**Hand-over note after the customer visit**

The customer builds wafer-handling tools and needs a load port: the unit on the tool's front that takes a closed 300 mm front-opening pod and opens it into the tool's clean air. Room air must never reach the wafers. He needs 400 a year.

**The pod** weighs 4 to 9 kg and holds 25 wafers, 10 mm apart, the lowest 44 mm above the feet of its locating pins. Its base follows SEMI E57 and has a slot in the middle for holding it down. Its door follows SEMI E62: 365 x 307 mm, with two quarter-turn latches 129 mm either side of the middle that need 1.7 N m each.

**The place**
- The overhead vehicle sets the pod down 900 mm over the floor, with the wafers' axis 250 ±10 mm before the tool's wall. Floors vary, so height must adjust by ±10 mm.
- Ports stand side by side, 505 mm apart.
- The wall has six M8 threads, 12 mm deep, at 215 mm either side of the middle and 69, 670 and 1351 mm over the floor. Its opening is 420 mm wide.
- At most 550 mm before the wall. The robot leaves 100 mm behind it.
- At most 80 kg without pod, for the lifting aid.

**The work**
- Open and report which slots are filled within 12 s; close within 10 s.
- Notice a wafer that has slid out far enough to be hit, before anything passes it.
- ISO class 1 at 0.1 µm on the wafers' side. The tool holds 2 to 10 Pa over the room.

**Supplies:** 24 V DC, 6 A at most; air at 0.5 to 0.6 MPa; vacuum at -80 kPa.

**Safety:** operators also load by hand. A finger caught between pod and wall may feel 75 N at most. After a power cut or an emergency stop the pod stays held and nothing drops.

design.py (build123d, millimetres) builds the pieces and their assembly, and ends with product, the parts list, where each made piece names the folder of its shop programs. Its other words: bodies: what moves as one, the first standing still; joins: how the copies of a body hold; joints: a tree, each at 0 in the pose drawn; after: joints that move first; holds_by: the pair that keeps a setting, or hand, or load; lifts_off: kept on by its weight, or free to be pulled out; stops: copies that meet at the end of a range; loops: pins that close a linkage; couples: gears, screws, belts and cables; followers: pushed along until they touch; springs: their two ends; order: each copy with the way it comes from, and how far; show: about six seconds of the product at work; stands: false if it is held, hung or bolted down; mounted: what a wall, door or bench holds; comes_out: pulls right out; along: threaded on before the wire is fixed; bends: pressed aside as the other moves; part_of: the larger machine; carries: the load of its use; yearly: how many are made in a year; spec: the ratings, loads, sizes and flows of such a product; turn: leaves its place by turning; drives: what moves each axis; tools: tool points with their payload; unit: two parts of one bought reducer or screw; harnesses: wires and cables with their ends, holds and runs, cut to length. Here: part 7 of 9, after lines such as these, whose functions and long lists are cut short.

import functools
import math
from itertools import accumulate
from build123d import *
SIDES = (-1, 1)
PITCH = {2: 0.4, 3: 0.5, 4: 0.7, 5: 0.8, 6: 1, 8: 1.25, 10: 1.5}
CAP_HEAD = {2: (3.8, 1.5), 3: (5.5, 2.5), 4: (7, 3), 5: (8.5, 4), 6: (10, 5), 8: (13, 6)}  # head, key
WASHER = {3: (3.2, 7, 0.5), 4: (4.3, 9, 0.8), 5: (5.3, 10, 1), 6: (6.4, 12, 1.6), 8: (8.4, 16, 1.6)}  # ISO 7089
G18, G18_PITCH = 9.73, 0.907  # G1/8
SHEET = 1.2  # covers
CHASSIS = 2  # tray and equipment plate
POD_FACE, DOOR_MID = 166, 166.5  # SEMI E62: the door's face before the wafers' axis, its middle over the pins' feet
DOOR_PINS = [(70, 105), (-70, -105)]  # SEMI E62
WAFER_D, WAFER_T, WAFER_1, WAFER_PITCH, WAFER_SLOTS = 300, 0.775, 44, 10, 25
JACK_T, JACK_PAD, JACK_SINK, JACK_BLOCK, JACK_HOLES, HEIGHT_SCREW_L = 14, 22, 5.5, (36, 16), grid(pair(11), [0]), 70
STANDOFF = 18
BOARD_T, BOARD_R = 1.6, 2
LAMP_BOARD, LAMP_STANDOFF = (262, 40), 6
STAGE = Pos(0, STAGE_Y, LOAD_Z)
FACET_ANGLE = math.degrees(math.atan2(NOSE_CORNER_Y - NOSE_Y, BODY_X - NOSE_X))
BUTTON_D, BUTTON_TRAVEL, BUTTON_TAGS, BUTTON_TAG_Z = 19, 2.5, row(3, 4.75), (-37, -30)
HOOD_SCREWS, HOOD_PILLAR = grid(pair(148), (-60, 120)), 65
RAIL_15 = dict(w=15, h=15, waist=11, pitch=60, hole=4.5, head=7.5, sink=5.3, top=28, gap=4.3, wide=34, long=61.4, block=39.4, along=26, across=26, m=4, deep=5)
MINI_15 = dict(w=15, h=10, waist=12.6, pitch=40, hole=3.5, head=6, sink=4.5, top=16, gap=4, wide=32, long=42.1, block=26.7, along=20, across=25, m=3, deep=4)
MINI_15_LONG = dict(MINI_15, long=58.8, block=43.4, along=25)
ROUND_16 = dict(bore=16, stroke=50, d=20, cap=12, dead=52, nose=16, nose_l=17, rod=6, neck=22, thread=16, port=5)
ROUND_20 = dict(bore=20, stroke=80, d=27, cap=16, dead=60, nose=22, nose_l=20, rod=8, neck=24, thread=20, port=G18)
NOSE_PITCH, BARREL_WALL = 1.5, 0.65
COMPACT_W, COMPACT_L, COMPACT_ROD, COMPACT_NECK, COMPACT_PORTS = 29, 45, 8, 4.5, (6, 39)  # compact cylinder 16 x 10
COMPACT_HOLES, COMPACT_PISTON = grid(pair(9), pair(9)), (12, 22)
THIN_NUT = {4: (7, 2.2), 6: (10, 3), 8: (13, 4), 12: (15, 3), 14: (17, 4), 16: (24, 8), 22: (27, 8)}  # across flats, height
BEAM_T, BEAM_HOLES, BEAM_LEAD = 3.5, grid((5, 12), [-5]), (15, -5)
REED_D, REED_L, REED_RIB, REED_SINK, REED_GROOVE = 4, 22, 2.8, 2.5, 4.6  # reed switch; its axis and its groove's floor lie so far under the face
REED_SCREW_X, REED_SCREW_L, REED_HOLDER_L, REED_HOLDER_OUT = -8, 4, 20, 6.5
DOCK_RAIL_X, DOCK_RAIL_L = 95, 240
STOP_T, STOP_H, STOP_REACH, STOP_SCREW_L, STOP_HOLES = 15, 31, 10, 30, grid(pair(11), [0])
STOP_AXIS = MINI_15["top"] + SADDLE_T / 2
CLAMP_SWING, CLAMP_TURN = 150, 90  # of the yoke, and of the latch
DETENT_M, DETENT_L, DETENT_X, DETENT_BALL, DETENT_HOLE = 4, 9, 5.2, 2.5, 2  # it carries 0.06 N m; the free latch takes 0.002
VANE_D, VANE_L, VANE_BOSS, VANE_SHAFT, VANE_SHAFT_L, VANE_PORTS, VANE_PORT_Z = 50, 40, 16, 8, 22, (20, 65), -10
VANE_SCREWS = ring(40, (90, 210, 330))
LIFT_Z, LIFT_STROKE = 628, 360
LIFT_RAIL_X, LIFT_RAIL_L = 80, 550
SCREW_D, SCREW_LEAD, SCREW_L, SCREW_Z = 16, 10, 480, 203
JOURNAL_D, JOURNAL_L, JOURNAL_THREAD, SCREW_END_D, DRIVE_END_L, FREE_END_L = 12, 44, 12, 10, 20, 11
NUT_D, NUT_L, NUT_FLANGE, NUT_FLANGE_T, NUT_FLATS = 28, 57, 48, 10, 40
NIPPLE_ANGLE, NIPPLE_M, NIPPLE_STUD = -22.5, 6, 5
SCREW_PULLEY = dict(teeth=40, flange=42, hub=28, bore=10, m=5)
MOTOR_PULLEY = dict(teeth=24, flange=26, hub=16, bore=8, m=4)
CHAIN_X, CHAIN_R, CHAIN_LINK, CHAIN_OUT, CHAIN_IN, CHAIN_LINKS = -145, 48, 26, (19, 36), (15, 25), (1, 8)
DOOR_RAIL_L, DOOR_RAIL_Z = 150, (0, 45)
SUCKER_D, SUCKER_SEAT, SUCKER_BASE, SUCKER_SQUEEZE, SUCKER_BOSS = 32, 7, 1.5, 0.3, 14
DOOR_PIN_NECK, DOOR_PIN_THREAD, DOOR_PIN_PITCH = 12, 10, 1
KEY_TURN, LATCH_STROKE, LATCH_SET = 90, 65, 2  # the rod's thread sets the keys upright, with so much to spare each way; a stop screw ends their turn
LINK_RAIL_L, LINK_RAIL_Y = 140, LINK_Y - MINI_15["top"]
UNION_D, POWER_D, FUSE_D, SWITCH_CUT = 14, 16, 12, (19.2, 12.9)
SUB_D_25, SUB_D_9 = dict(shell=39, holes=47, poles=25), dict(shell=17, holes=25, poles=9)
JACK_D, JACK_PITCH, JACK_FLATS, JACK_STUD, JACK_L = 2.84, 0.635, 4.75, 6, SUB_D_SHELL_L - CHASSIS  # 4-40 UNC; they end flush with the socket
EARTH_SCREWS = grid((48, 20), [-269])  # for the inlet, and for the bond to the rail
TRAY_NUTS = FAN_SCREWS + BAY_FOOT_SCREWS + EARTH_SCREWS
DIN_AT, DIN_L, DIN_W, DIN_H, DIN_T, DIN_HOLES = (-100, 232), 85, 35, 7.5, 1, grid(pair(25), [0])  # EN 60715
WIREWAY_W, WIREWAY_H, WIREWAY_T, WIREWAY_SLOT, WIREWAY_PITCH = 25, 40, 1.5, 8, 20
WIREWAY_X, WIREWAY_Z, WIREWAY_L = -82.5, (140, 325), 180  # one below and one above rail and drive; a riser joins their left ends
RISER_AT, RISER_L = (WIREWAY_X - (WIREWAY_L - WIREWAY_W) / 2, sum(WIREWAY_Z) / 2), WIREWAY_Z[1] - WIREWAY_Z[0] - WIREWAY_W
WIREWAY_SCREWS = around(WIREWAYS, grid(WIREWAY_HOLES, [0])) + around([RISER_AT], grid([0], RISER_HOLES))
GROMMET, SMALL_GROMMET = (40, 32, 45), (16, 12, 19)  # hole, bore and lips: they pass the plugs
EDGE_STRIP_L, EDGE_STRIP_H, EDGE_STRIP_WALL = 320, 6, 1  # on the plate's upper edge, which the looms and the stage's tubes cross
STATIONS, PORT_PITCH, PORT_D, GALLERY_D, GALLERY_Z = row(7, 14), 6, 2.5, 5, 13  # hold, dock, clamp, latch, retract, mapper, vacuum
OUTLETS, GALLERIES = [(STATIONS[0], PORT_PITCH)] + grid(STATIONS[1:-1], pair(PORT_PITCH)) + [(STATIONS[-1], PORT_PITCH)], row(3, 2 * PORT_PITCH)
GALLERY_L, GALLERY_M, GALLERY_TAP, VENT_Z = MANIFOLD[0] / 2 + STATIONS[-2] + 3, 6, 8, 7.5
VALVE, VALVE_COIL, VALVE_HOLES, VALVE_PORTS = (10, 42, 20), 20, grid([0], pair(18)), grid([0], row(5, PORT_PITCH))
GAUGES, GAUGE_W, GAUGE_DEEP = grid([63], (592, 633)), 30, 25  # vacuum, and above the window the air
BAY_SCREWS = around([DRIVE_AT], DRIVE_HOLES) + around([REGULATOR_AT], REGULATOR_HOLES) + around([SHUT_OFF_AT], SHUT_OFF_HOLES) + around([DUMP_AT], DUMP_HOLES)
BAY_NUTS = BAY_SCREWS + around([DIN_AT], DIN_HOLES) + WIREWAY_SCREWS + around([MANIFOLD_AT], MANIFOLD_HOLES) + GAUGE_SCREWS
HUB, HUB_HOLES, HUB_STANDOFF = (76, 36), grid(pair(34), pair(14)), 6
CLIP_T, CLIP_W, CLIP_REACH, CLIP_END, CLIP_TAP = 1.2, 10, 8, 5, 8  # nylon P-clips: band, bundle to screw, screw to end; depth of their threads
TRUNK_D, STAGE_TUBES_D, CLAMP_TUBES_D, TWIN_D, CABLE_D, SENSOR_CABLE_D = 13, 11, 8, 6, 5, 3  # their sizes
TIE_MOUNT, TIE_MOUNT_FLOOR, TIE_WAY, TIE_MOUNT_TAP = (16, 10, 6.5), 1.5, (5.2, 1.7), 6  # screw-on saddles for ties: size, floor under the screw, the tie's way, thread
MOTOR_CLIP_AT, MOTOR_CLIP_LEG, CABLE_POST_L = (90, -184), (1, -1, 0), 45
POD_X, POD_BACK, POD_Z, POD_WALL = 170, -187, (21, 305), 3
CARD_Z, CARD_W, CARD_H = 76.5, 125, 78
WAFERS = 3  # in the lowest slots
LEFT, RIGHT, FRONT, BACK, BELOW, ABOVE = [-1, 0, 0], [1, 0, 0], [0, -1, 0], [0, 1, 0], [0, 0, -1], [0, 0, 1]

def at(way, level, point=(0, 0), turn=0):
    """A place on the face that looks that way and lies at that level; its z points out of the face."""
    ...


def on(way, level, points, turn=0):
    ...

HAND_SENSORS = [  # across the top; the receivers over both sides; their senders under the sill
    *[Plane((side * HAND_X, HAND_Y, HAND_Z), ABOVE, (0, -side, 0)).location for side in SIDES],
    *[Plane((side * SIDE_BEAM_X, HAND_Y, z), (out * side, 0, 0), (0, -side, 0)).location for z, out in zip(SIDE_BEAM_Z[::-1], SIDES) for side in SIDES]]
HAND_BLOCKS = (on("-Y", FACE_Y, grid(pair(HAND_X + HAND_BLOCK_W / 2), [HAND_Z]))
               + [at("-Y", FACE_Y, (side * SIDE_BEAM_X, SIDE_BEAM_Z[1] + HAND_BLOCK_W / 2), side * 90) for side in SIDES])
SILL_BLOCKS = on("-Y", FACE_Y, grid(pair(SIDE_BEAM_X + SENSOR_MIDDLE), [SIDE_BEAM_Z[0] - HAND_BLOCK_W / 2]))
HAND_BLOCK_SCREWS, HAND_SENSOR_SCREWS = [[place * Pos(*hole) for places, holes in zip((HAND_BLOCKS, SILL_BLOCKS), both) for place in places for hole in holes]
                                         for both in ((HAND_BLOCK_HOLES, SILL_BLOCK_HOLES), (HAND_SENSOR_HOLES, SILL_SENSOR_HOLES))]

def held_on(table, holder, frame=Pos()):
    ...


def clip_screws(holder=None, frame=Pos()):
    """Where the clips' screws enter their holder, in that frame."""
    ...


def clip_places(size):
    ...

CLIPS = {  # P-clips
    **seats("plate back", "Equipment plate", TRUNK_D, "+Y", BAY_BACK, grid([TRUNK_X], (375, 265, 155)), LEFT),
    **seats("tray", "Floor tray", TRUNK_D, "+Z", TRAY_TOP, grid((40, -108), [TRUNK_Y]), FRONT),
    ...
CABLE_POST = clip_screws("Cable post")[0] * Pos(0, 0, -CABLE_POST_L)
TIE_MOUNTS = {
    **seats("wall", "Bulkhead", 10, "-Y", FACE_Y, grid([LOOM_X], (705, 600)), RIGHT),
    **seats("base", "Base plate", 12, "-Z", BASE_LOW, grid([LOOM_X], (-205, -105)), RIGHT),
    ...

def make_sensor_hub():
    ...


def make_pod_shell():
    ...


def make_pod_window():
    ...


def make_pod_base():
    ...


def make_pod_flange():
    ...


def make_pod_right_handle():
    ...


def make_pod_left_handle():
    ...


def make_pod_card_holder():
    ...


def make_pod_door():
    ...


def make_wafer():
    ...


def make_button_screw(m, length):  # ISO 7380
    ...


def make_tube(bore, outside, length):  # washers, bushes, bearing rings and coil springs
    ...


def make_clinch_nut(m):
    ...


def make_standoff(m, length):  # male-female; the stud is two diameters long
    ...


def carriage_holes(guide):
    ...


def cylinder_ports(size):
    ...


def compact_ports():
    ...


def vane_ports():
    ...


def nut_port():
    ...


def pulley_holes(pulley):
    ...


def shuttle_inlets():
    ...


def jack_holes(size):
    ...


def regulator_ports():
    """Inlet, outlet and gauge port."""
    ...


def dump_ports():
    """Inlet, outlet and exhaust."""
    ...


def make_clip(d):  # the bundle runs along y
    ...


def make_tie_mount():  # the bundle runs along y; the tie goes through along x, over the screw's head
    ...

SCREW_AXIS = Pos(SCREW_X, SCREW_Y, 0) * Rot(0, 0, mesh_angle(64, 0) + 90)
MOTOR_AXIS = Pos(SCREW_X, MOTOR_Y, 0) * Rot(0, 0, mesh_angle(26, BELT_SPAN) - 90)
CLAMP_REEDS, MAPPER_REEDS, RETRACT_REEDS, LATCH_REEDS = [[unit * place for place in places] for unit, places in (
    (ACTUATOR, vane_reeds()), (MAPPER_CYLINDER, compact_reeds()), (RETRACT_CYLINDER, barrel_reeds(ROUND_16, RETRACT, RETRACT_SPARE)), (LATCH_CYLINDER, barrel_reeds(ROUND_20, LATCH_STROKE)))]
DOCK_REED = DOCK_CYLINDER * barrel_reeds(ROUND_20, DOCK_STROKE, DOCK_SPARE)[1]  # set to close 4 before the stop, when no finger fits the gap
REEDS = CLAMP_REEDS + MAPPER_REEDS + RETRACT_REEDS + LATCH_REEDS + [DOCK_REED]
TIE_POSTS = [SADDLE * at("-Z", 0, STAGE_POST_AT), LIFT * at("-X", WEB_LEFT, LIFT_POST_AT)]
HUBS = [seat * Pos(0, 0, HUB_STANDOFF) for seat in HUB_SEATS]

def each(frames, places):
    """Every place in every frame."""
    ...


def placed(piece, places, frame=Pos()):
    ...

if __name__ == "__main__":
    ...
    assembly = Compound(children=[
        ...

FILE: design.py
        *placed(make_sensor_hub(), HUBS),  # Sensor hub
        *placed(make_button_screw(3, 6), each(HUBS, on("+Z", BOARD_T, HUB_HOLES))),  # Hub screw
        # tie mounts and clips
        *placed(make_tie_mount(), held_on(TIE_MOUNTS, None)),  # Tie mount
        *placed(make_button_screw(3, 6), each(held_on(TIE_MOUNTS, None), [Pos(0, 0, TIE_MOUNT_FLOOR)])),  # Tie mount screw
        CABLE_POST * make_standoff(4, CABLE_POST_L),  # Cable post-1
        *placed(make_standoff(4, HOOD_PILLAR), TIE_POSTS),  # Tie post
        *placed(make_clip(TRUNK_D), clip_places(TRUNK_D)),  # Trunk clip
        *placed(make_clip(STAGE_TUBES_D), clip_places(STAGE_TUBES_D)),  # Stage clip
        *placed(make_clip(CLAMP_TUBES_D), clip_places(CLAMP_TUBES_D)),  # Tube clip
        *placed(make_clip(TWIN_D), clip_places(TWIN_D)),  # Twin clip
        *placed(make_clip(CABLE_D), clip_places(CABLE_D)),  # Cable clip
        *placed(make_clip(SENSOR_CABLE_D), clip_places(SENSOR_CABLE_D)),  # Lead clip
        *placed(make_tube(*WASHER[4]), each(clip_screws(), [Pos(0, 0, 2 * CLIP_T)])),  # Clip washer
        *placed(make_button_screw(4, 10), each(clip_screws(), [Pos(0, 0, 2 * CLIP_T + WASHER[4][2])])),  # Clip screw
        *placed(make_clinch_nut(4), each(clip_screws("Floor tray") + [CABLE_POST], [at("-Z", -CHASSIS)])),  # Tray nut
        *placed(make_clinch_nut(4), each(clip_screws("Equipment plate"), [at("-Z", -CHASSIS)])),  # Clip nut
        # the pod
        STAGE * make_pod_shell(),  # Pod shell-1
        STAGE * Pos(0, POD_BACK, 0) * make_pod_window(),  # Pod window-1
        STAGE * make_pod_base(),  # Pod base-1
        STAGE * make_pod_flange(),  # Pod flange-1
        STAGE * Pos(0, 0, DOOR_MID) * make_pod_left_handle(),  # Pod left handle-1
        STAGE * Pos(0, 0, DOOR_MID) * make_pod_right_handle(),  # Pod right handle-1
        STAGE * at("-Y", POD_BACK, (0, CARD_Z)) * make_pod_card_holder(),  # Pod card holder-1
        STAGE * Pos(0, POD_FACE, DOOR_MID) * make_pod_door(),  # Pod door-1
        *placed(make_wafer(), [Pos(0, 0, WAFER_1 + WAFER_PITCH * k) for k in range(WAFERS)], STAGE),  # Wafer
    ])


# ---- Parts list: name, then count and entry
BAR, ALLOY_SHEET, STEEL_SHEET, STAINLESS, TURNED = "aluminium 6061-T6", "aluminium 5052-H32", "steel DC01", "stainless steel 304", "stainless steel 303"
MILD, AGED, HARDENED, BRONZE = "mild steel S235", "stainless steel 17-4PH", "stainless steel 440C", "bronze CuSn12"
ACRYLIC, ACETAL, FILM, FOAM = "acrylic", "acetal (POM)", "PET", "foam"
WHITE, GREY, ANODISED, BRIGHT = "#e8eae4 paint", "#cdd0cb paint", "anodised aluminium", "stainless steel"
POD = "front-opening pod for 25 wafers of 300, SEMI E47.1"
POD_PIECES = ["Pod shell", "Pod window", "Pod base", "Pod flange", "Pod left handle", "Pod right handle", "Pod card holder"]


def made(count, material=BAR, finish=ANODISED, **more):
    return count, {"material": material, "finish": finish, **more}


def standard(count, name, **more):
    return count, {"bought": name, "finish": BRIGHT, **more}


def bought(count, name, grams, material, finish, **more):
    return count, {"bought": name, "grams": grams, "material": material, "finish": finish, **more}


def threads(places, d, length, pitch=None, male=False):
    """Threads that start at the places and run down their z."""
    pitch = pitch or (G18_PITCH if d == G18 else PITCH[d])
    return [{"male": male, "d": d, "pitch": pitch, "from": spot(place), "to": spot(place, 0, 0, -length)} for place in places]


def spot(frame, x=0, y=0, z=0):
    return [round(v, 3) for v in (frame * Pos(x, y, z)).position]


def toward(frame, x=0, y=0, z=0):
    return spot(Rot(*frame.orientation), x, y, z)


def stud(d, length, pitch=None, top=0):
    return threads([Pos(0, 0, top)], d, length, pitch, male=True)


def socket(d, length, pitch=None, top=None):
    return threads([Pos(0, 0, top or length)], d, length, pitch)


def guide(name, size, length, rails, carriages):
    full = size is RAIL_15
    form, kilonewtons, grams = ("standard", 11.4, 180) if full else ("long type", 6.37, 92) if size is MINI_15_LONG else ("standard", 4.61, 59)
    sold = f"profile rail and carriage {'15' if full else 'miniature 15'}, {form}, {length} long, {kilonewtons} kN"
    return {f"{name} rail": bought(rails, sold, round(length * (1.45 if full else 1.06)), "bearing steel", "ground steel"),
            f"{name} carriage": bought(carriages, sold, grams, "bearing steel", "ground steel", threads=threads(carriage_holes(size), size["m"], size["deep"]))}


def cylinder(name, size, count, newtons, grams):
    sold = f"round air cylinder {size['bore']} x {size['stroke']}, nose mounted, magnetic piston, {newtons} N at 6 bar"
    ports = threads(cylinder_ports(size), size["port"], 6.5 if size["port"] == G18 else 5)
    return {f"{name} cylinder": bought(count, sold, grams[0], "stainless steel 304 and aluminium", "aluminium", threads=stud(size["nose"], size["nose_l"], NOSE_PITCH, size["nose_l"]) + ports),
            f"{name} rod": bought(count, sold, grams[1], "stainless steel", "chrome", threads=stud(size["rod"], size["thread"], top=size["neck"] + size["thread"])),
            f"{name} rod nut": standard(count, f"ISO4035 M{size['rod']}"), f"{name} rod washer": standard(count, f"ISO7089 M{size['rod']}")}


def wireway(name, length, count):
    sold = f"slotted wiring duct {WIREWAY_W} x {WIREWAY_H} with lid, {length} long"
    return {name: bought(count, sold, round(0.14 * length), "PVC", "#8d9296 plastic"), f"{name} lid": bought(count, sold, round(0.06 * length), "PVC", "#8d9296 plastic", flexible=True)}


def standoff(count, m, length, grams):
    sold = f"male-female hexagon standoff M{m} x {length} + {2 * m}, {CAP_HEAD[m][0]} across flats, nickel-plated"
    return bought(count, sold, grams, "brass", "nickel", threads=stud(m, 2 * m) + socket(m, min(length - 1, 2 * m), top=length))


def air_fitting(count, name, grams, d, length):
    return bought(count, name, grams, "nickel brass and pbt", "nickel", threads=stud(d, length))


def pod_part(count, grams, finish="#0e0f13 plastic"):
    return bought(count, POD, grams, "polycarbonate", finish, prop=True)


SCREWS = {  # those on moving bodies, the set screws, the detent and the door pins go in with a low-outgassing thread locker
    "ISO4762 M2x6": {"Protrusion sensor screw": 4},
    "ISO4762 M2x8": {"Mapping sensor screw": 4, "Hand sensor screw": len(HAND_SENSOR_SCREWS)},
    "ISO4762 M2x25": {"Valve screw": len(STATIONS) * len(VALVE_HOLES)},
    "ISO4762 M3x6": {"Tee screw": 1},
    "ISO4762 M3x8": {"Dock flag screw": 2, "Lift flag screw": 2, "Plunger sensor screw": 8, "Travel sensor screw": 8},
    "ISO4762 M3x10": {"Saddle screw": 16, "Sensor holder screw": 8},
    "ISO4762 M3x12": {"Dock rail screw": 12, "Door rail screw": 8, "Door blade screw": 16, "Link rail screw": 4},
    "ISO4762 M3x16": {"Hand block screw": len(HAND_BLOCK_SCREWS)},
    "ISO4762 M3x25": {"Latch stop foot screw": 2},
    "ISO4762 M4x8": {"Earth screw": len(EARTH_SCREWS), "Device screw": len(BAY_SCREWS)},
    "ISO4762 M4x10": {"Kinematic pin screw": 3, "Motor screw": 4, "Chain bracket screw": 2},
    "ISO4762 M4x12": {"Cam ring screw": 3, "Lift plate screw": 16, "Clevis screw": 1, "Mapper stop foot screw": 2},
    "ISO4762 M4x16": {"Mapper cylinder screw": 4, "Key block screw": 4},
    "ISO4762 M4x20": {"Lift rail screw": 18},
    "ISO4762 M4x25": {"Retract block screw": 2, "Manifold screw": 4},
    "ISO4762 M4x30": {"Fan screw": 4, "Latch block screw": 2},
    "ISO4762 M4x40": {"Clamp actuator screw": 3},
    "ISO4762 M5x16": {"Nose post screw": 4, "Dock lug screw": 2, "Motor plate screw": 2, "Mapper bracket screw": 2, "Jack block screw": 4},
    "ISO4762 M5x20": {"Gusset screw": 6, "Dock block screw": 2, "Nut housing screw": 4, "Nut flange screw": 6, "Buffer block screw": 4, "Mapper bar screw": 2},
    "ISO4762 M5x35": {"Stop block screw": 4},
    "ISO4762 M6x16": {"Lift web screw": 3},
    "ISO4762 M6x20": {"Base screw": 7, "Dock post screw": 4, "Dock plate screw": 4, "Motor arm screw": 2, "Mapper stop screw": 1},
    "ISO4762 M6x25": {"Beam foot screw": 3, "Beam head screw": 4},
    "ISO4762 M6x30": {"Stop screw": 2, "Retract stop screw": 1},
    "ISO4762 M6x45": {"Support screw": 6},
    "ISO4017 M6x70": {"Height screw": 2},
    "ISO7380 M3x6": {"Lamp board screw": 6, "Button plate screw": 2, "Controller screw": 6, "Hub screw": len(HUBS) * len(HUB_HOLES), "Tie mount screw": len(TIE_MOUNTS)},
    "ISO7380 M3x8": {"Pane screw": 4, "Nose screw": 4, "Door lid screw": 10, "Drag chain screw": 2, "Chain end screw": 2, "Duct cover screw": 4},
    "ISO7380 M4x6": {"DIN rail screw": 2, "Wireway screw": len(WIREWAY_SCREWS), "Rear cover screw": 6},
    "ISO7380 M4x8": {"Panel screw": 10, "Hood screw": 4, "Stage floor screw": 4, "Equipment foot screw": 3, "Gauge panel screw": 4},
    "ISO7380 M4x10": {"Clip screw": len(CLIPS)},
    "ISO7380 M4x12": {"Mapper head screw": 4},
    "ISO7380 M4x20": {"Mapper arm screw": 4, "Rear cheek screw": 6},
    "ISO7380 M5x10": {"Foot plate screw": 3},
    "ISO7380 M5x12": {"Tray screw": 3, "Equipment top screw": 2},
    "ISO10642 M3x6": {"Link screw": 4},
    "ISO10642 M3x8": {"Door face screw": 6},
    "ISO10642 M3x10": {"Latch dog screw": 2},
    "ISO4026 M2x4": {"Reed screw": len(REEDS)},
    "ISO4026 M3x3": {"Latch cylinder set screw": 1},
    "ISO4026 M4x4": {"Small pulley set screw": 2},
    "ISO4026 M4x6": {"Clamp set screw": 1},
    "ISO4026 M4x30": {"Latch stop screw": 1},
    "ISO4026 M5x8": {"Large pulley set screw": 2},
    "ISO4026 M6x6": {"Gallery plug": 1},  # set in thread sealant
    "ISO4026 M6x40": {"Shut stop screw": 1},
    "ISO4026 M8x20": {"Door jack screw": 4},
    "ISO4032 M3": {"Chain end nut": 2},
    "ISO4035 M4": {"Latch stop nut": 1},
    "ISO4035 M6": {"Stop nut": 2, "Retract stop nut": 1, "Shut stop nut": 1, "Mapper stop nut": 1, "Height screw nut": 2},
    "ISO4035 M16x1.5": {"Door cylinder nut": 1},
    "ISO7040 M8": {"Pivot nut": 1},
    "ISO7089 M3": {"Dock flag washer": 2},
    "ISO7089 M4": {"Earth washer": len(EARTH_SCREWS), "Clip washer": len(CLIPS)},
    "ISO7089 M5": {"Motor plate washer": 2},
    "ISO7089 M8": {"Wall washer": 4, "Pivot washer": 1, "Clamp washer": 1},
    "ISO2338 3x16": {"Lever pin": 2, "Cross pin": 1, "Collar pin": 1, "Cam post": 2},
    "ISO2338 4x10": {"Lift rail pin": 3, "Dock rail pin": 2, "Door rail pin": 2},
    "ISO2338 5x12": {"Roller pin": 2},
    "ISO2338 5x20": {"Base dowel": 2, "Web dowel": 2, "Beam dowel": 2, "Clevis pin": 1},
    "CLINCH M3": {"Pane nut": 4},
    "CLINCH M4": {"Rear cheek nut": 6, "Rear cover nut": 6, "Tray nut": len(TRAY_NUTS + clip_screws("Floor tray") + [CABLE_POST]), "Equipment nut": len(BAY_NUTS), "Clip nut": len(clip_screws("Equipment plate"))},
    "STANDOFF M3x12": {"Controller standoff": 6},
}
BALL_SCREW = f"ball screw and nut {SCREW_D} x {SCREW_LEAD}, thread {SCREW_L} long, 10.8 kN"
FIXED_SUPPORT, FREE_SUPPORT = "fixed screw support BK12, block 60 x 43, axis 25 high", "free screw support BF12, block 60 x 43, axis 25 high"
SERVO = "servo motor 40 flange, 100 W, 24 V DC, 0.32 N m, 3000 rpm, with encoder and spring brake"
VANE = f"pneumatic vane rotary actuator size 30, 180 degrees, with magnet and angle adjuster set to {CLAMP_SWING}, 1.8 N m at 5 bar"
LARGE_THROTTLE = "push-in one-way throttle elbow G1/8, 4 mm tube, 10 bar"
PORT_REGULATOR = "push-in pressure regulator elbow M5, 4 mm tube, 10 bar, with check valve and throttle"
DETENT = "ball spring plunger M4 x 9, slotted, ball 2.5, stroke 0.8, 8.5 to 14 N"
COMPACT = "compact air cylinder 16 x 10, inside thread M4, magnetic piston, 121 N at 6 bar"
FAN = "axial fan with brushless motor, 80 x 80 x 25, 24 V 2.4 W, 64 m3/h"
PUSH_BUTTON = "panel push button 19 mm, momentary, raised, 5 A"
SLOT_SENSOR = "slot photo sensor, gap 5, 24 V 15 mA"
LONG_BEAM = "through-beam photo sensor, side view, 500 mm, 24 V 15 mA (sender or receiver)"
CHAIN = f"drag chain 15 x 25 inside, R {CHAIN_R}, travel {LIFT_STROKE}, with end brackets and their tie combs"
KEY_BALLS, PIVOT_BALLS = "flanged ball bearing F688ZZ, 8 x 16 x 5, flange 18", "flanged ball bearing F6800ZZ, 10 x 19 x 5, flange 21"
CLIP_NAMES = {TRUNK_D: "Trunk clip", STAGE_TUBES_D: "Stage clip", CLAMP_TUBES_D: "Tube clip", TWIN_D: "Twin clip", CABLE_D: "Cable clip", SENSOR_CABLE_D: "Lead clip"}
INLET, FUSE, UNION = "circular panel socket GX16, 3 pins, 7 A", "panel fuse holder 5 x 20 with fuse T 6.3 A", "push-in bulkhead union, 6 mm tube, 10 bar"
PARTS = {
    # frame and covers
    "Bulkhead": made(1, BAR, "#8f9391 anodised aluminium"),
    "Foot plate": made(1, STAINLESS, "#77736a stainless steel"),
    "Wall bolt": standard(2, "ISO4762 M8x25", hosted=True), "Foot bolt": standard(2, "ISO4762 M8x30", hosted=True), "Jack bolt": standard(2, "ISO4762 M8x35", hosted=True),
    "Jack pad": made(2, TURNED, BRIGHT), "Jack block": made(2, threads=threads([at("+Y", JACK_BLOCK[1] / 2, (0, JACK_T / 2))], 6, JACK_BLOCK[1])),
    "Base plate": made(1), "Gusset": made(2), "Nose post": made(2),
    "Hand sensor block": made(len(HAND_BLOCKS)), "Sill sensor block": made(len(SILL_BLOCKS)),
    "Hand sensor": bought(len(HAND_SENSORS), LONG_BEAM + ", with M2 inserts, on when lit", 3, "pbt", "black plastic", threads=threads(on("+Z", BEAM_T / 2, BEAM_HOLES), 2, BEAM_T)),
    "Upper panel": made(1, STEEL_SHEET, WHITE), "Lower cover": made(1, STEEL_SHEET, WHITE),
    "Stage hood": made(1, STEEL_SHEET, GREY), "Stage nose": made(1, STEEL_SHEET, GREY), "Nose top": made(1, MILD, GREY), "Stage floor": made(1, ALLOY_SHEET, GREY),
    "Rear cheek": made(2, ALLOY_SHEET), "Rear cover": made(1, ALLOY_SHEET),
    "Panel standoff": standoff(10, 4, STANDOFF, 6.5), "Hood standoff": standoff(4, 4, HOOD_PILLAR, 23), "Lamp board standoff": standoff(6, 3, LAMP_STANDOFF, 1.4),
    "Green lens": made(3, ACRYLIC, "#12b58c plastic", folder="lens"), "Blue lens": made(1, ACRYLIC, "#1784b0 plastic", folder="lens"),
    "Yellow lens": made(2, ACRYLIC, "#f2e21e plastic", folder="lens"), "Amber lens": made(1, ACRYLIC, "#c9820f plastic", folder="lens"),
    "Red lens": made(1, ACRYLIC, "#b03a3a plastic", folder="lens"),
    "Lamp board": made(1, "FR4", "green"),
    "Window pane": made(1, ACRYLIC, "clear"),
    "Label": made(2, FILM, "white plastic"),
    "Button plate": made(1, BAR, GREY),
    "Button body": bought(1, PUSH_BUTTON, 21.6, STAINLESS, BRIGHT, threads=stud(BUTTON_D, 16, 1)),
    "Button cap": bought(1, PUSH_BUTTON, 1.3, "polycarbonate", "white plastic"),
    "Button nut": bought(1, "panel nut M19 x 1, 22 across flats, 3 thick", 4.2, "nickel brass", "nickel", threads=socket(BUTTON_D, 3, 1)),
    # dock slide and clamp
    **guide("Dock", MINI_15, DOCK_RAIL_L, 2, 4),
    **cylinder("Dock", ROUND_20, 1, 188, (160, 70)),
    "Dock cylinder nut": bought(1, "cylinder mounting nut M22 x 1.5, 27 across flats", 16, "steel", "zinc steel", threads=socket(22, THIN_NUT[22][1], NOSE_PITCH)),
    "Dock throttle": air_fitting(1, LARGE_THROTTLE, 16, G18, 6),
    "Dock regulator": air_fitting(1, PORT_REGULATOR + ", locked at 1.8 bar", 28, 5, 4), "Door regulator": air_fitting(1, PORT_REGULATOR + ", locked at 4.3 bar", 28, 5, 4),
    "Shuttle valve": bought(1, "shuttle valve, two inlets M5, outlet with nipple G1/8, 0.5 to 10 bar", 26, "aluminium and brass", "aluminium", threads=stud(G18, 6) + threads(shuttle_inlets(), 5, 5)),

    "Large rod sleeve": made(2, TURNED, BRIGHT), "Small rod sleeve": made(1, TURNED, BRIGHT),
    **{name: air_fitting(count, "push-in one-way throttle elbow M5, 4 mm tube, 10 bar", 7, 5, 4) for name, count in (("Throttle", 5), ("Hold throttle", 1))},
    "Saddle": made(1), "Dock post": made(4), "Dock lug": made(1), "Dock cylinder block": made(1), "Sensor holder": made(3), "Presence holder": made(1),
    "Stop block": made(2, threads=threads([at("-Y", -STOP_T / 2, (0, STOP_AXIS))], 6, STOP_T)),
    "Dock flag": made(1, STAINLESS, BRIGHT), "Hanger": standoff(2, 4, HOOD_PILLAR, 23),
    "Dock plate": made(1, BAR, "aluminium"),
    "Kinematic pin": made(3, HARDENED, "ground steel"),
    "Plunger": made(3, ACETAL, "black plastic"), "Presence plunger": made(1, ACETAL, "black plastic"),
    "Plunger spring": made(3, STAINLESS, BRIGHT), "Presence spring": made(1, STAINLESS, BRIGHT),
    "Clamp spring": made(1, STAINLESS, BRIGHT), "Pull spring": made(1, STAINLESS, BRIGHT),
    "Plunger sensor": bought(4, SLOT_SENSOR + ", with plug, on when dark", 4, "pbt", "black plastic"),
    "Travel sensor": bought(4, SLOT_SENSOR + ", repeats to 0.03, on when dark", 4, "pbt", "black plastic"),  # a broken lead reads as not arrived
    "Clamp actuator": bought(1, VANE, 200, "aluminium", "aluminium", threads=threads(on("+Z", 0, VANE_SCREWS), 4, 8) + threads(vane_ports(), 5, 5)),
    "Clamp shaft": bought(1, VANE, 22, "stainless steel", BRIGHT),
    "Clamp cup": made(1, BRONZE, "bronze"), "Clamp latch": made(1, AGED, BRIGHT), "Cam ring": made(1, AGED, BRIGHT), "Clamp collar": made(1, BRONZE, "bronze"), "Clamp mount": made(1),
    "Clamp yoke": made(1, BRONZE, "bronze"),
    "Detent body": bought(1, DETENT, 0.6, "stainless steel", BRIGHT, threads=stud(DETENT_M, DETENT_L, top=DETENT_L)), "Detent ball": bought(1, DETENT, 0.06, "hardened stainless steel", "ground steel"),
    "Cam roller outer": standard(2, "BEARING 685"), "Cam roller inner": standard(2, "BEARING 685"),
    "Clamp bush": bought(1, "wrapped composite bush 10 x 12 x 10", 2.5, "steel, bronze and PTFE", "grey steel"),
    # lift
    **guide("Lift", RAIL_15, LIFT_RAIL_L, 2, 4),
    "Lift plate": made(1), "Lift web": made(1), "Nut housing": made(1), "Motor arm": made(1), "Motor plate": made(1), "Buffer block": made(2),
    "Lift flag": made(1, STAINLESS, BRIGHT), "Chain bracket": made(1, STAINLESS, BRIGHT),
    "Ball screw": bought(1, BALL_SCREW, 770, "bearing steel", "bright steel", threads=stud(SCREW_D, SCREW_L, SCREW_LEAD, SCREW_L) + stud(JOURNAL_D, JOURNAL_THREAD, 1, JOURNAL_THREAD - JOURNAL_L)),
    "Ball nut": bought(1, BALL_SCREW, 241, "bearing steel", "grey steel", threads=socket(SCREW_D, NUT_L, SCREW_LEAD, NUT_L - NUT_FLANGE_T) + threads([nut_port()], NIPPLE_M, NIPPLE_STUD + 1)),
    "Grease nipple": bought(1, "cone-head grease nipple M6, straight, thread 5 long", 3, "steel", "zinc steel", threads=stud(NIPPLE_M, NIPPLE_STUD)),
    "Fixed support": bought(1, FIXED_SUPPORT, 361, "steel C45", "blackened steel"), "Fixed bearing": bought(1, FIXED_SUPPORT, 39, "bearing steel", "ground steel"),
    "Free support": bought(1, FREE_SUPPORT, 258, "steel C45", "blackened steel"), "Free bearing": bought(1, FREE_SUPPORT, 20, "bearing steel", "ground steel"),
    "Bearing lock nut": bought(1, "precision lock nut M12 x 1, 22 x 8, radial screws", 15, "steel C45", "blackened steel", threads=socket(JOURNAL_D, 8, 1)),
    "Circlip": bought(1, "shaft circlip DIN 471 10 x 1, groove 9.6 x 1.1", 0.4, "spring steel", "blackened steel", flexible=True),
    "Large pulley": bought(1, "timing pulley HTD 3M, 40 teeth, 9 mm belt, bore 10", 46, "aluminium", "aluminium", threads=threads(pulley_holes(SCREW_PULLEY), SCREW_PULLEY["m"], 9)),
    "Small pulley": bought(1, "timing pulley HTD 3M, 24 teeth, 9 mm belt, bore 8", 14, "aluminium", "aluminium", threads=threads(pulley_holes(MOTOR_PULLEY), MOTOR_PULLEY["m"], 4)),
    "Timing belt": bought(1, "timing belt round-tooth 3 mm, 9 wide, endless, 225 long, 75 teeth", 4.4, "rubber", "black rubber", flexible=True),
    "Lift motor": bought(1, SERVO, 650, "aluminium, steel and copper", "black paint"), "Motor shaft": bought(1, SERVO, 34, "steel", "bright steel"),
    "Buffer": bought(2, "rubber buffer 15 x 15, one stud M4", 6, "rubber", "black rubber", threads=stud(4, 10)),
    "Drag chain": bought(1, CHAIN, 115, "pa6 glass filled", "black plastic"), "Chain end": bought(1, CHAIN, 6, "pa6 glass filled", "black plastic"),
    # door slide and port door
    **guide("Door", MINI_15, DOOR_RAIL_L, 2, 4),
    **guide("Link", MINI_15_LONG, LINK_RAIL_L, 1, 1),
    **cylinder("Door", ROUND_16, 1, 121, (80, 33)),
    **cylinder("Latch", ROUND_20, 1, 188, (160, 70)),
    "Latch throttle": air_fitting(2, LARGE_THROTTLE, 16, G18, 6),
    "Door blade": made(1), "Retract block": made(1), "Door beam": made(1), "Door body": made(1), "Key block": made(2), "Latch block": made(1), "Latch dog": made(1),
    "Door face": made(1, ALLOY_SHEET), "Door lid": made(1, ALLOY_SHEET), "Duct cover": made(1, ALLOY_SHEET),
    "Door seal": made(1, FOAM, "black foam"),  # the foam is silicone
    "Suction cup": bought(2, "vacuum suction cup 32 mm, flat, silicone, bore 12", 2, "silicone rubber", "#3f6fb0 rubber"),
    "Door pin": made(2, TURNED, BRIGHT, threads=stud(DOOR_PIN_THREAD, SUCKER_BOSS - SUCKER_SEAT, DOOR_PIN_PITCH, -SUCKER_SEAT)),
    "Latch key": made(2, AGED, BRIGHT), "Key lever": made(2, TURNED, BRIGHT), "Latch link": made(1, STAINLESS, BRIGHT), "Link pin": made(2, AGED, BRIGHT),
    "Link roller": bought(2, "sintered bronze bush 5 x 8 x 5, oiled", 1, "sintered bronze", "bronze"),
    "Latch stop": made(1), "Beam head washer": bought(4, "heavy washer DIN 6340, 6.4 x 17 x 3", 4.6, "stainless steel", BRIGHT),
    "Key bearing outer": bought(4, KEY_BALLS, 2.9, "stainless steel", "ground steel"), "Key bearing inner": bought(4, KEY_BALLS, 1.4, "stainless steel", "ground steel"),
    "Elbow": air_fitting(6, "push-in elbow M5, 4 mm tube, swivelling, 10 bar", 5, 5, 4),
    # mapper
    "Mapper blade": made(1), "Mapper bar": made(1), "Mapper arm": made(2), "Mapper head": made(1), "Mapper bracket": made(1), "Mapper clevis": made(1), "Mapper stop": made(1),
    "Mapper shaft": made(1, TURNED, BRIGHT), "Bearing spacer": made(1, TURNED, BRIGHT), "Blade spacer": made(1, TURNED, BRIGHT),
    "Clevis roller": bought(1, "sintered bronze bush 5 x 8 x 10, oiled", 2, "sintered bronze", "bronze"),
    "Pivot bearing outer": bought(2, PIVOT_BALLS, 4.1, "stainless steel", "ground steel"), "Pivot bearing inner": bought(2, PIVOT_BALLS, 2, "stainless steel", "ground steel"),
    "Mapper cylinder": bought(1, COMPACT, 75, "aluminium", "aluminium", threads=threads(on("-Z", 0, COMPACT_HOLES), 4, 9) + threads(compact_ports(), 5, 4.5)),
    "Mapper rod": bought(1, COMPACT, 18, "stainless steel", "chrome", threads=socket(4, 10, top=COMPACT_L + COMPACT_NECK)),
    "Mapping sensor": bought(2, "through-beam laser sensor, class 1, side view, aperture 0.5, amplifier with threshold setting, 0.5 ms, 24 V 15 mA (sender or receiver)", 3, "pbt", "black plastic"),
    "Protrusion sensor": bought(2, LONG_BEAM, 3, "pbt", "black plastic"),
    # controls and air
    "Reed sensor": bought(len(REEDS), "magnetic reed sensor for a 4 mm round groove, two wires, plain contact, 24 V 50 mA at most", 1, "pbt", "#e07b1a plastic",
                          threads=threads([Pos(REED_SCREW_X, 0, 0)], 2, REED_SINK + REED_D / 2)),
    **{name: bought(count, f"sensor clip with a 4 mm round groove, for a round cylinder of bore {size['bore']}", 1, "acetal", "black plastic", flexible=True)
       for name, count, size in (("Reed holder", 2, ROUND_16), ("Latch reed holder", 2, ROUND_20), ("Dock reed holder", 1, ROUND_20))},
    "Floor tray": made(1, ALLOY_SHEET, "aluminium"), "Equipment plate": made(1, ALLOY_SHEET, "aluminium"), "Gauge panel": made(1, ALLOY_SHEET, "#3a3a3a paint"),
    "Manifold": made(1), "Controller board": made(1, "FR4", "green"),
    "Fan frame": bought(1, FAN, 43.5, "pbt, glass-filled", "black plastic"), "Fan rotor": bought(1, FAN, 30, "pbt, glass-filled, on a steel ring magnet", "dark grey plastic"),
    "Union": bought(2, UNION, 22, "nickel brass", "nickel", threads=stud(UNION_D, 16, 1, 16)),
    "Union nut": bought(2, UNION, 3, "nickel brass", "nickel", threads=socket(UNION_D, THIN_NUT[UNION_D][1], 1)),
    "Power socket": bought(1, INLET, 9, "zinc alloy", "nickel", threads=stud(POWER_D, 11.5, 1, 11.5)),
    "Power socket nut": bought(1, INLET, 1.3, "nickel brass", "nickel", threads=socket(POWER_D, 2, 1)),
    "Fuse holder": bought(1, FUSE, 7, "pbt", "black plastic", threads=stud(FUSE_D, 10, 1, 10)),
    "Fuse holder nut": bought(1, FUSE, 0.4, "pbt", "black plastic", threads=socket(FUSE_D, THIN_NUT[FUSE_D][1], 1)),
    "Power switch": bought(1, "rocker switch 19 x 13, on-off, 10 A at 24 V DC", 5, "nylon", "black plastic"),
    "Parallel socket": bought(2, "D-sub panel socket, 25 poles, solder cups", 12, "steel and pbt", "nickel", threads=threads(jack_holes(SUB_D_25), JACK_D, 5, JACK_PITCH)),
    "Serial socket": bought(1, "D-sub panel socket, 9 poles, solder cups", 6, "steel and pbt", "nickel", threads=threads(jack_holes(SUB_D_9), JACK_D, 5, JACK_PITCH)),
    "Jack screw": bought(6, f"D-sub jack screw 4-40 UNC, hexagon {JACK_L} long", 0.7, "brass", "nickel",
                         threads=stud(JACK_D, JACK_STUD, JACK_PITCH) + socket(JACK_D, JACK_L - 1, JACK_PITCH, JACK_L)),
    **{name: bought(1, f"rubber grommet for a {hole} mm hole, {hole} x {bore}, {panel} mm panel", grams, "rubber", "black rubber", flexible=True)
       for name, (hole, bore, _lips), panel, grams in (("Grommet", GROMMET, CHASSIS, 4.8), ("Fan grommet", SMALL_GROMMET, CHASSIS, 1), ("Gauge grommet", SMALL_GROMMET, SHEET, 0.9))},
    "Servo drive": bought(1, "servo drive 24 V DC, 100 W, step and direction", 250, "aluminium and FR4", "black paint"),
    "DIN rail": bought(1, f"top-hat rail 35 x 7.5, EN 60715, {DIN_L} long", 30, "steel", "zinc steel"),
    "Rail stop": bought(2, "screw end clamp for a 35 mm rail, 9.5 wide", 14, "PA6 V0 and steel", "light grey plastic"),
    "Rail earth terminal": bought(1, "rail earth terminal 2.5 mm2, four conductors", 19, "PA6 V0 and copper", "#7fb31c plastic"),
    "Supply terminal": bought(2, "rail terminal 2.5 mm2 24 A, four conductors", 15, "PA6 V0 and copper", "light grey plastic"),
    "Fan fuse terminal": bought(1, "rail fuse terminal 5 x 20 with lever and fuse T 0.5 A", 24, "PA6 V0 and copper", "black plastic"),
    "Drive fuse terminal": bought(1, "rail fuse terminal 5 x 20 with lever and fuse T 5 A", 24, "PA6 V0 and copper", "black plastic"),
    "Interlock relay": bought(1, "safety relay in a rail socket with ten clamps, coil 24 V DC, forcibly guided contacts 6 A, 3 make and 1 break", 75, "pbt and copper", "dark grey plastic"),
    **wireway("Wireway", WIREWAY_L, 2), **wireway("Riser", RISER_L, 1),
    "Shut-off valve": bought(1, "3/2 hand valve with vent, push-in, 6 mm tube, 10 bar", 25, "pbt and brass", "light grey plastic"),
    "Regulator": bought(1, "filter regulator G1/8, 5 micron, 0.5 to 7 bar", 110, "aluminium and polycarbonate", "light grey paint",
                        threads=threads(regulator_ports()[:2], G18, 7) + threads(regulator_ports()[2:], 5, 5)),
    "Dump valve": bought(1, "3/2 soft-start and dump solenoid valve G1/8, spring return, vents without current, 24 V 1.5 W, 10 bar", 130, "aluminium and pbt", "light grey paint",
                         threads=threads(dump_ports()[:2], G18, 7) + threads(dump_ports()[2:], GALLERY_M, 6)),
    **{name: air_fitting(2, "push-in elbow G1/8, 6 mm tube, swivelling, 10 bar", 12, G18, 6) for name in ("Regulator elbow", "Dump valve elbow")},
    "Air valve": bought(5, "5/3 double solenoid valve, closed centre, spring centred, rubber seals, hand overrides, 10 wide, for a manifold, 24 V 0.6 W, 7 bar", 48, "aluminium and pbt", "light grey plastic"),
    "Hold valve": bought(1, "3/2 solenoid valve, spring return, vents without current, 10 wide, for a manifold, 24 V 0.6 W with surge suppressor, 7 bar", 33, "aluminium and pbt", "light grey plastic"),
    "Vacuum valve": bought(1, "3/2 direct-acting latching double solenoid valve for vacuum, 10 wide, for a manifold, 24 V 0.6 W", 45, "aluminium and pbt", "light grey plastic"),
    "Valve gasket": bought(len(STATIONS), "flat gasket for a manifold valve 10 wide, five ports, 1 thick", 0.2, "nitrile rubber", "black rubber"),
    "Outlet fitting": air_fitting(len(OUTLETS), "push-in pneumatic fitting M5, 4 mm tube, straight, 10 bar", 8, 5, 4),
    "Vacuum fitting": air_fitting(1, "push-in fitting M5, 6 mm tube, straight, for vacuum", 10, 5, 4),
    "Supply elbow": air_fitting(1, "push-in elbow M6, 6 mm tube, swivelling, 10 bar", 9, 6, 4),
    "Vacuum tee": bought(1, "push-in tee, 4 mm tube", 6, "pbt", "light grey plastic"),
    "Silencer": bought(4, "sintered silencer M6", 4, "bronze", "bronze", threads=stud(6, 5)),
    "Vacuum switch": bought(1, "digital vacuum switch 30 x 30, 0 to -101 kPa, 24 V 40 mA, panel clip", 45, "pbt", "#5e2522 plastic", threads=threads([at("-Z", -GAUGE_DEEP)], 5, 5)),
    "Pressure switch": bought(1, "digital pressure switch 30 x 30, 0 to 10 bar, 24 V 40 mA, panel clip", 45, "pbt", "#303030 plastic", threads=threads([at("-Z", -GAUGE_DEEP)], 5, 5)),
    **{name: bought(len(clip_places(d)), f"nylon P-clip {d} mm, 10 wide, M4, black", round(0.35 + 0.05 * d, 2), "pa6", "black plastic", flexible=True) for d, name in CLIP_NAMES.items()},
    "Edge strip": bought(1, f"clip-on edge protector for {CHASSIS} mm sheet, {EDGE_STRIP_H} high, cut to {EDGE_STRIP_L}", 5, "pa6", "black plastic"),
    "Tie mount": bought(len(TIE_MOUNTS), "screw-on cable tie mount 16 x 10, M3, for ties to 4.8", 0.8, "pa66", "white plastic"),
    "Cable post": standoff(1, 4, CABLE_POST_L, 16), "Tie post": standoff(len(TIE_POSTS), 4, HOOD_PILLAR, 23),
    "Hub standoff": standoff(len(HUBS) * len(HUB_HOLES), 3, HUB_STANDOFF, 1.4), "Sensor hub": made(len(HUBS), "FR4", "green"),
    "Earth terminal": bought(len(EARTH_SCREWS), "tubular cable lug M4, uninsulated, 1.5 mm2", 0.8, "copper, tinned", "tin"),
    # the load
    "Pod shell": pod_part(1, 2350), "Pod window": pod_part(1, 95, "#6b3a10 clear plastic"), "Pod base": pod_part(1, 420), "Pod flange": pod_part(1, 150),
    "Pod left handle": pod_part(1, 55), "Pod right handle": pod_part(1, 55), "Pod card holder": pod_part(1, 30, "white plastic"), "Pod door": pod_part(1, 1150),
    "Wafer": bought(WAFERS, "silicon wafer 300", 128, "silicon", "dark grey steel", prop=True),
    **{name: standard(count, size) for size, uses in SCREWS.items() for name, count in uses.items()},
}
PARTS["Door body"][1]["threads"] = threads(on("-Y", SUCKER_SEAT, DOOR_PINS), DOOR_PIN_THREAD, SUCKER_BOSS - SUCKER_SEAT, DOOR_PIN_PITCH)


def copies(*names):
    """All copies of each piece that is named; the name of one copy stands for itself."""
    return [copy for name in names for copy in ([f"{name}-{k + 1}" for k in range(PARTS[name][0])] if name in PARTS else [name])]


def some(name, first, last):
    return [f"{name}-{k}" for k in range(first, last + 1)]


def joined(how, holder, *names):
    return [[copy, holder, how] for copy in copies(*names)]


# ---- Order of assembly
OUT_OF_FACET, INTO_FACET = [spot(Rot(0, 0, -FACET_ANGLE), y=side) for side in SIDES]
LEVER_WAY, LEVER_PIN_WAY = [spot(Rot(0, side * KEY_TURN / 2, 0), z=1) for side in SIDES]
POD_PLUNGERS, POD_SPRINGS = copies("Plunger", "Presence plunger"), copies("Plunger spring", "Presence spring")
RAIL_ROW = ["Rail stop-1", "Rail earth terminal-1", "Supply terminal-1", "Fan fuse terminal-1", "Supply terminal-2", "Drive fuse terminal-1", "Interlock relay-1", "Rail stop-2"]


def put(way, travel, *names):
    return {"put": copies(*names), "from": way, "travel": travel}


def group(name, first, *steps):
    return {"group": name, "steps": [{"put": copies(*first)}, *steps]}


def screwed(place, copy, travel=12):
    """Goes in against the z of its place."""
    return put(toward(place, z=1), travel, copy)


def clip_copy(name):
    k, d = list(CLIPS).index(name) + 1, CLIPS[name][1]
    return f"{CLIP_NAMES[d]}-{sum(size == d for _, size, _ in list(CLIPS.values())[:k])}"


def by_face(table, holder, pieces):
    """The steps that fit the pieces of each of a holder's seats, face by face."""
    faces = {}
    for k, (name, (owner, _, place)) in enumerate(table.items(), 1):
        if owner == holder:
            faces.setdefault(tuple(toward(place, z=1)), []).append(pieces(name, k))
    return [put(list(way), 20, *names) for way, sets in faces.items() for names in zip(*sets)]


def clipped(*holders):
    """A clip is wrapped round its bundle when that is laid, and then screwed down."""
    return [step for holder in holders for step in by_face(CLIPS, holder, lambda name, k: (clip_copy(name), f"Clip washer-{k}", f"Clip screw-{k}"))]


def mounted(*holders):
    return [step for holder in holders for step in by_face(TIE_MOUNTS, holder, lambda _, k: (f"Tie mount-{k}", f"Tie mount screw-{k}"))]


def hub_fitted(k):
    way, count = toward(HUBS[k - 1], z=1), len(HUB_HOLES)
    return [put(way, 15, *names) for names in (some("Hub standoff", count * (k - 1) + 1, count * k), [f"Sensor hub-{k}"], some("Hub screw", count * (k - 1) + 1, count * k))]


def fitted_by(*steps):
    return [copy for step in steps for copy in step["put"]]


def reeds_set(places, travel):
    """Each reed switch slides into its groove from the side of its lead, and is screwed fast."""
    return [step for k, place in enumerate(REEDS, 1) if place in places
            for step in (put(toward(place, x=1), travel, f"Reed sensor-{k}"), screwed(place, f"Reed screw-{k}"))]


ORDER = [
    {"put": ["Bulkhead-1"]},
    put(FRONT, 20, "Foot plate"), put(FRONT, 20, "Foot plate screw"),
    put(FRONT, 20, "Jack block"), put(FRONT, 25, "Jack block screw"), put(ABOVE, 10, "Height screw nut"), put(ABOVE, 65, "Height screw"),
    put(BACK, 20, "Protrusion sensor"), put(BACK, 20, "Protrusion sensor screw"),
    *[step for k, holder in enumerate(copies("Hand sensor block", "Sill sensor block"), 1) for step in (
        group(f"hand sensor {k}", [holder], put(FRONT, 10, f"Hand sensor-{k}"), put(BACK, 20, *some("Hand sensor screw", 2 * k - 1, 2 * k))), put(FRONT, 20, f"@hand sensor {k}"))],
    put(FRONT, 25, "Hand block screw"),
    *mounted("Bulkhead"), put(FRONT, 15, "Lift rail pin"), put(FRONT, 30, "Lift rail"), put(FRONT, 30, "Lift rail screw"), put(ABOVE, 200, "Lift carriage"),
    put(FRONT, 20, *some("Travel sensor", 3, 4)), put(FRONT, 20, *some("Travel sensor screw", 5, 8)),
    group("mapper drive", ["Mapper cylinder", "Mapper rod"],
          *reeds_set(MAPPER_REEDS, COMPACT_L), put(ABOVE, 20, "Mapper bracket"), put(ABOVE, 50, "Mapper cylinder screw"), put(LEFT, 15, *some("Throttle", 4, 5)),
          put(BELOW, 20, "Mapper clevis"), put(BELOW, 40, "Clevis screw")),
    group("lift unit", ["Lift web"],
          put(BACK, 15, "Web dowel"), put(RIGHT, 15, "Door rail pin"), put(RIGHT, 20, "Retract block"), put(LEFT, 35, "Retract block screw"),
          put(RIGHT, 10, "Pivot bearing outer-2", "Pivot bearing inner-2"), put(LEFT, 25, "Bearing spacer"), put(LEFT, 10, "Pivot bearing outer-1", "Pivot bearing inner-1"),
          put(RIGHT, 50, "Mapper shaft"), put(LEFT, 30, "Blade spacer"), put(LEFT, 30, "Mapper blade"), put(LEFT, 20, "Pivot washer"), put(LEFT, 20, "Pivot nut"),
          put(RIGHT, 20, "Door rail"), put(RIGHT, 20, "Door rail screw"), put(FRONT, 120, "Door carriage"),
          put(FRONT, 100, "Door cylinder-1", "Door rod-1"), put(BACK, 35, "Door cylinder nut"), put(BACK, 20, "Door rod nut-1"), put(BACK, 20, "Door rod washer"),
          put(RIGHT, 20, "Reed holder"), *reeds_set(RETRACT_REEDS, REED_L), put(RIGHT, 15, "Door regulator", "Throttle-3"), put(FRONT, 45, "Shut stop screw"), put(FRONT, 15, "Shut stop nut"),
          put(BACK, 160, "Door blade"), put(RIGHT, 20, "Door blade screw"), put(BACK, 20, "Small rod sleeve"), put(BACK, 15, "Beam dowel"),
          put(LEFT, 15, "Clevis roller"), put(FRONT, 40, "@mapper drive"), put(FRONT, 40, "Mapper bracket screw"), put(LEFT, 25, "Clevis pin"),
          put(BELOW, 15, "Mapper stop"), put(BELOW, 20, "Mapper stop foot screw"), put(BELOW, 10, "Mapper stop nut"), put(BELOW, 25, "Mapper stop screw"),
          put(BACK, 120, "Lift plate"), put(BACK, 30, "Lift web screw"), put(BACK, 10, "Retract stop nut"), put(BACK, 30, "Retract stop screw"),
          put(LEFT, 10, "Lift flag"), put(LEFT, 15, "Lift flag screw"), *mounted("Lift web", "Lift plate", "Retract block"), put(LEFT, 15, "Tie post-2"), *hub_fitted(2)),
    put(FRONT, 120, "@lift unit"), put(FRONT, 25, "Lift plate screw"),
    group("screw unit", ["Ball screw", "Ball nut"],
          put(ABOVE, 100, "Nut housing"), put(BELOW, 30, "Nut flange screw"), screwed(nut_port(), "Grease nipple"),
          put(BELOW, 70, "Fixed support", "Fixed bearing"), put(BELOW, 35, "Bearing lock nut"),
          put(ABOVE, 25, "Free support", "Free bearing"), put(ABOVE, 10, "Circlip"), put(BELOW, 25, "Large pulley"),
          *[screwed(SCREW_AXIS * at("-Z", 0) * hole, copy) for hole, copy in zip(pulley_holes(SCREW_PULLEY), copies("Large pulley set screw"))]),
    put(FRONT, 220, "@screw unit"), put(FRONT, 55, "Support screw"), put(FRONT, 30, "Nut housing screw"),
    put(FRONT, 30, "Motor arm"), put(BACK, 30, "Motor arm screw"),
    group("motor unit", ["Motor plate"],
          put(ABOVE, 30, "Lift motor", "Motor shaft"), put(ABOVE, 120, "Motor screw"), put(BELOW, 25, "Small pulley"),
          *[screwed(MOTOR_AXIS * at("-Z", 0) * hole, copy) for hole, copy in zip(pulley_holes(MOTOR_PULLEY), copies("Small pulley set screw"))]),
    put(FRONT, 80, "@motor unit"), put(BELOW, 20, "Timing belt"), put(ABOVE, 10, "Motor plate washer"), put(ABOVE, 25, "Motor plate screw"),
    *[group(f"buffer {k}", [f"Buffer block-{k}"], put(way, 15, f"Buffer-{k}")) for k, way in ((1, ABOVE), (2, BELOW))],
    put(FRONT, 60, "@buffer 1"), put(FRONT, 60, "@buffer 2"), put(BACK, 30, "Buffer block screw"),
    group("chain bracket", ["Chain bracket"], put(BACK, 10, "Chain end"), put(BACK, 15, "Chain end screw"), put(FRONT, 10, "Chain end nut")),
    put(FRONT, 30, "Drag chain"), put(FRONT, 25, "Drag chain screw"), put(FRONT, 30, "@chain bracket"), put(FRONT, 20, "Chain bracket screw"),
    group("saddle unit", ["Saddle"],
          put(ABOVE, 20, "Dock post"), put(BELOW, 30, "Dock post screw"),
          put(BELOW, 10, "Clamp mount"), put(BELOW, 30, "Clamp actuator", "Clamp shaft"), put(ABOVE, 50, "Clamp actuator screw"),
          *[screwed(port, copy) for port, copy in zip(vane_ports(), copies("Throttle"))],
          *reeds_set(CLAMP_REEDS, VANE_L), put(BELOW, 15, "Hanger", "Tie post-1"), *mounted("Saddle"), *hub_fitted(1),
          put(ABOVE, 40, "Clamp cup"), put(RIGHT, 25, "Clamp set screw"), put(ABOVE, 65, "Clamp spring"), put(LEFT, 10, "Dock flag"), put(LEFT, 10, "Dock flag washer"), put(LEFT, 15, "Dock flag screw")),
    group("stage", ["Base plate"],
          put(BACK, 15, "Base dowel"), put(ABOVE, 15, "Dock rail pin"), *mounted("Base plate"), put(BELOW, 20, "Gusset"), put(ABOVE, 30, "Gusset screw"),
          put(LEFT, 20, "Nose post-1"), put(LEFT, 25, *some("Nose post screw", 1, 2)), put(RIGHT, 20, "Nose post-2"), put(RIGHT, 25, *some("Nose post screw", 3, 4)),
          put(ABOVE, 20, "Dock rail"), put(ABOVE, 20, "Dock rail screw"), put(FRONT, 180, "Dock carriage"),
          put(ABOVE, 20, *some("Travel sensor", 1, 2)), put(ABOVE, 20, *some("Travel sensor screw", 1, 4)),
          put(BELOW, 20, "Dock cylinder block"), put(ABOVE, 30, "Dock block screw"),
          put(FRONT, 110, "Dock cylinder", "Dock rod"), put(BACK, 45, "Dock cylinder nut"), put(BACK, 25, "Dock rod nut"), put(BACK, 25, "Dock rod washer"),
          put(BACK, 25, "Dock lug"), put(BACK, 20, "Large rod sleeve-1"), put(RIGHT, 20, "Dock reed holder"), *reeds_set([DOCK_REED], REED_L),
          put(RIGHT, 15, "Dock throttle", "Shuttle valve"), put(RIGHT, 15, "Dock regulator", "Hold throttle"),
          put(ABOVE, 60, "@saddle unit"), put(ABOVE, 20, "Saddle screw"), put(ABOVE, 25, "Dock lug screw"),
          put(ABOVE, 40, "Stop block"), put(ABOVE, 45, "Stop block screw"),
          *[step for k, way in ((1, FRONT), (2, BACK)) for step in (put(way, 10, f"Stop nut-{k}"), put(way, 35, f"Stop screw-{k}"))]),
    put(FRONT, 260, "@stage"), put(BACK, 30, "Base screw"),
    *[group(f"key unit {k}", [f"Key block-{k}"],
            *[put(way, 10, f"Key bearing outer-{n}", f"Key bearing inner-{n}") for n, way in ((2 * k - 1, FRONT), (2 * k, BACK))],
            put(FRONT, 35, f"Latch key-{k}"), put(BACK, 20, f"Key lever-{k}"), put(LEVER_PIN_WAY, 20, f"Lever pin-{k}")) for k in (1, 2)],
    group("latch drive", ["Latch block"],
          put(LEFT, 50, "Latch cylinder", "Latch rod"), put(BACK, 10, "Latch cylinder set screw"), put(RIGHT, 25, "Latch rod nut"), put(RIGHT, 20, "Latch rod washer"),
          put(RIGHT, 20, "Latch dog"), put(RIGHT, 20, "Large rod sleeve-2"),
          put(BELOW, 20, "Latch reed holder"), *reeds_set(LATCH_REEDS, REED_L), put(BELOW, 15, "Latch throttle")),
    *[group(f"roller {k}", [f"Link pin-{k}"], put(BACK, 15, f"Link roller-{k}")) for k in (1, 2)],
    group("link", ["Latch link"], put(FRONT, 10, "@roller 1"), put(FRONT, 10, "@roller 2")),
    group("latch stop", ["Latch stop"], put(RIGHT, 10, "Latch stop nut"), put(RIGHT, 35, "Latch stop screw")),
    group("port door", ["Door body"],
          *mounted("Door body"), put(BACK, 25, "Link rail"), put(BACK, 30, "Link rail screw"), {"put": ["Link carriage-1"], "path": [[-70, 0, 0], [0, 25, 0]]},
          put(BACK, 55, "@key unit 1"), put(BACK, 55, "@key unit 2"), put(BACK, 40, "Key block screw"),
          put(BACK, 40, "@latch drive"), put(BACK, 40, "Latch block screw"), put(BACK, 20, "@link"), put(BACK, 15, "Link screw"), put(BACK, 15, "Latch dog screw"),
          put(BACK, 40, "@latch stop"), put(BACK, 40, "Latch stop foot screw"),
          put(FRONT, 20, "Door face"), put(FRONT, 15, "Door face screw"), put(FRONT, 10, "Door seal"),
          put(FRONT, 15, "Suction cup"), put(FRONT, 20, "Door pin"), put(BACK, 35, *some("Elbow", 1, 2), "Vacuum tee"), put(BACK, 35, "Tee screw")),
    group("beam", ["Door beam"], put(FRONT, 10, "Duct cover"), put(FRONT, 15, "Duct cover screw"), put(BACK, 25, "Door jack screw")),
    put(BACK, 30, "@beam"), put(BACK, 35, "Beam foot screw"), put(FRONT, 50, "@port door"), put(BACK, 15, "Beam head washer"), put(BACK, 35, "Beam head screw"),
    group("mapper frame", ["Mapper bar"],
          put(LEFT, 20, "Mapper arm-1"), put(LEFT, 25, *some("Mapper arm screw", 1, 2)), put(RIGHT, 20, "Mapper arm-2"), put(RIGHT, 25, *some("Mapper arm screw", 3, 4)),
          put(ABOVE, 20, "Mapper head"), put(ABOVE, 20, "Mapper head screw"), put(ABOVE, 10, "Mapping sensor"), put(ABOVE, 15, "Mapping sensor screw")),
    put(BACK, 60, "@mapper frame"), put(BACK, 30, "Mapper bar screw"),
    group("valve bank", ["Manifold"],
          put(FRONT, 10, "Valve gasket"), put(FRONT, 20, "Hold valve", "Air valve", "Vacuum valve"), put(FRONT, 35, "Valve screw"), put(BACK, 10, "Outlet fitting"), put(BELOW, 30, "Vacuum fitting"),
          put(LEFT, 10, "Gallery plug"), put(LEFT, 10, "Supply elbow"), put(BELOW, 25, "Silencer-1"), put(LEFT, 25, "Silencer-2"), put(ABOVE, 25, "Silencer-3"), put(RIGHT, 10, "Elbow-3")),
    group("air set", ["Regulator"], put(RIGHT, 15, "Regulator elbow-1"), put(LEFT, 15, "Regulator elbow-2"), put(FRONT, 10, "Elbow-4")),
    group("dump valve", ["Dump valve"], put(RIGHT, 15, "Dump valve elbow-1"), put(LEFT, 15, "Dump valve elbow-2"), put(BELOW, 20, "Silencer-4")),
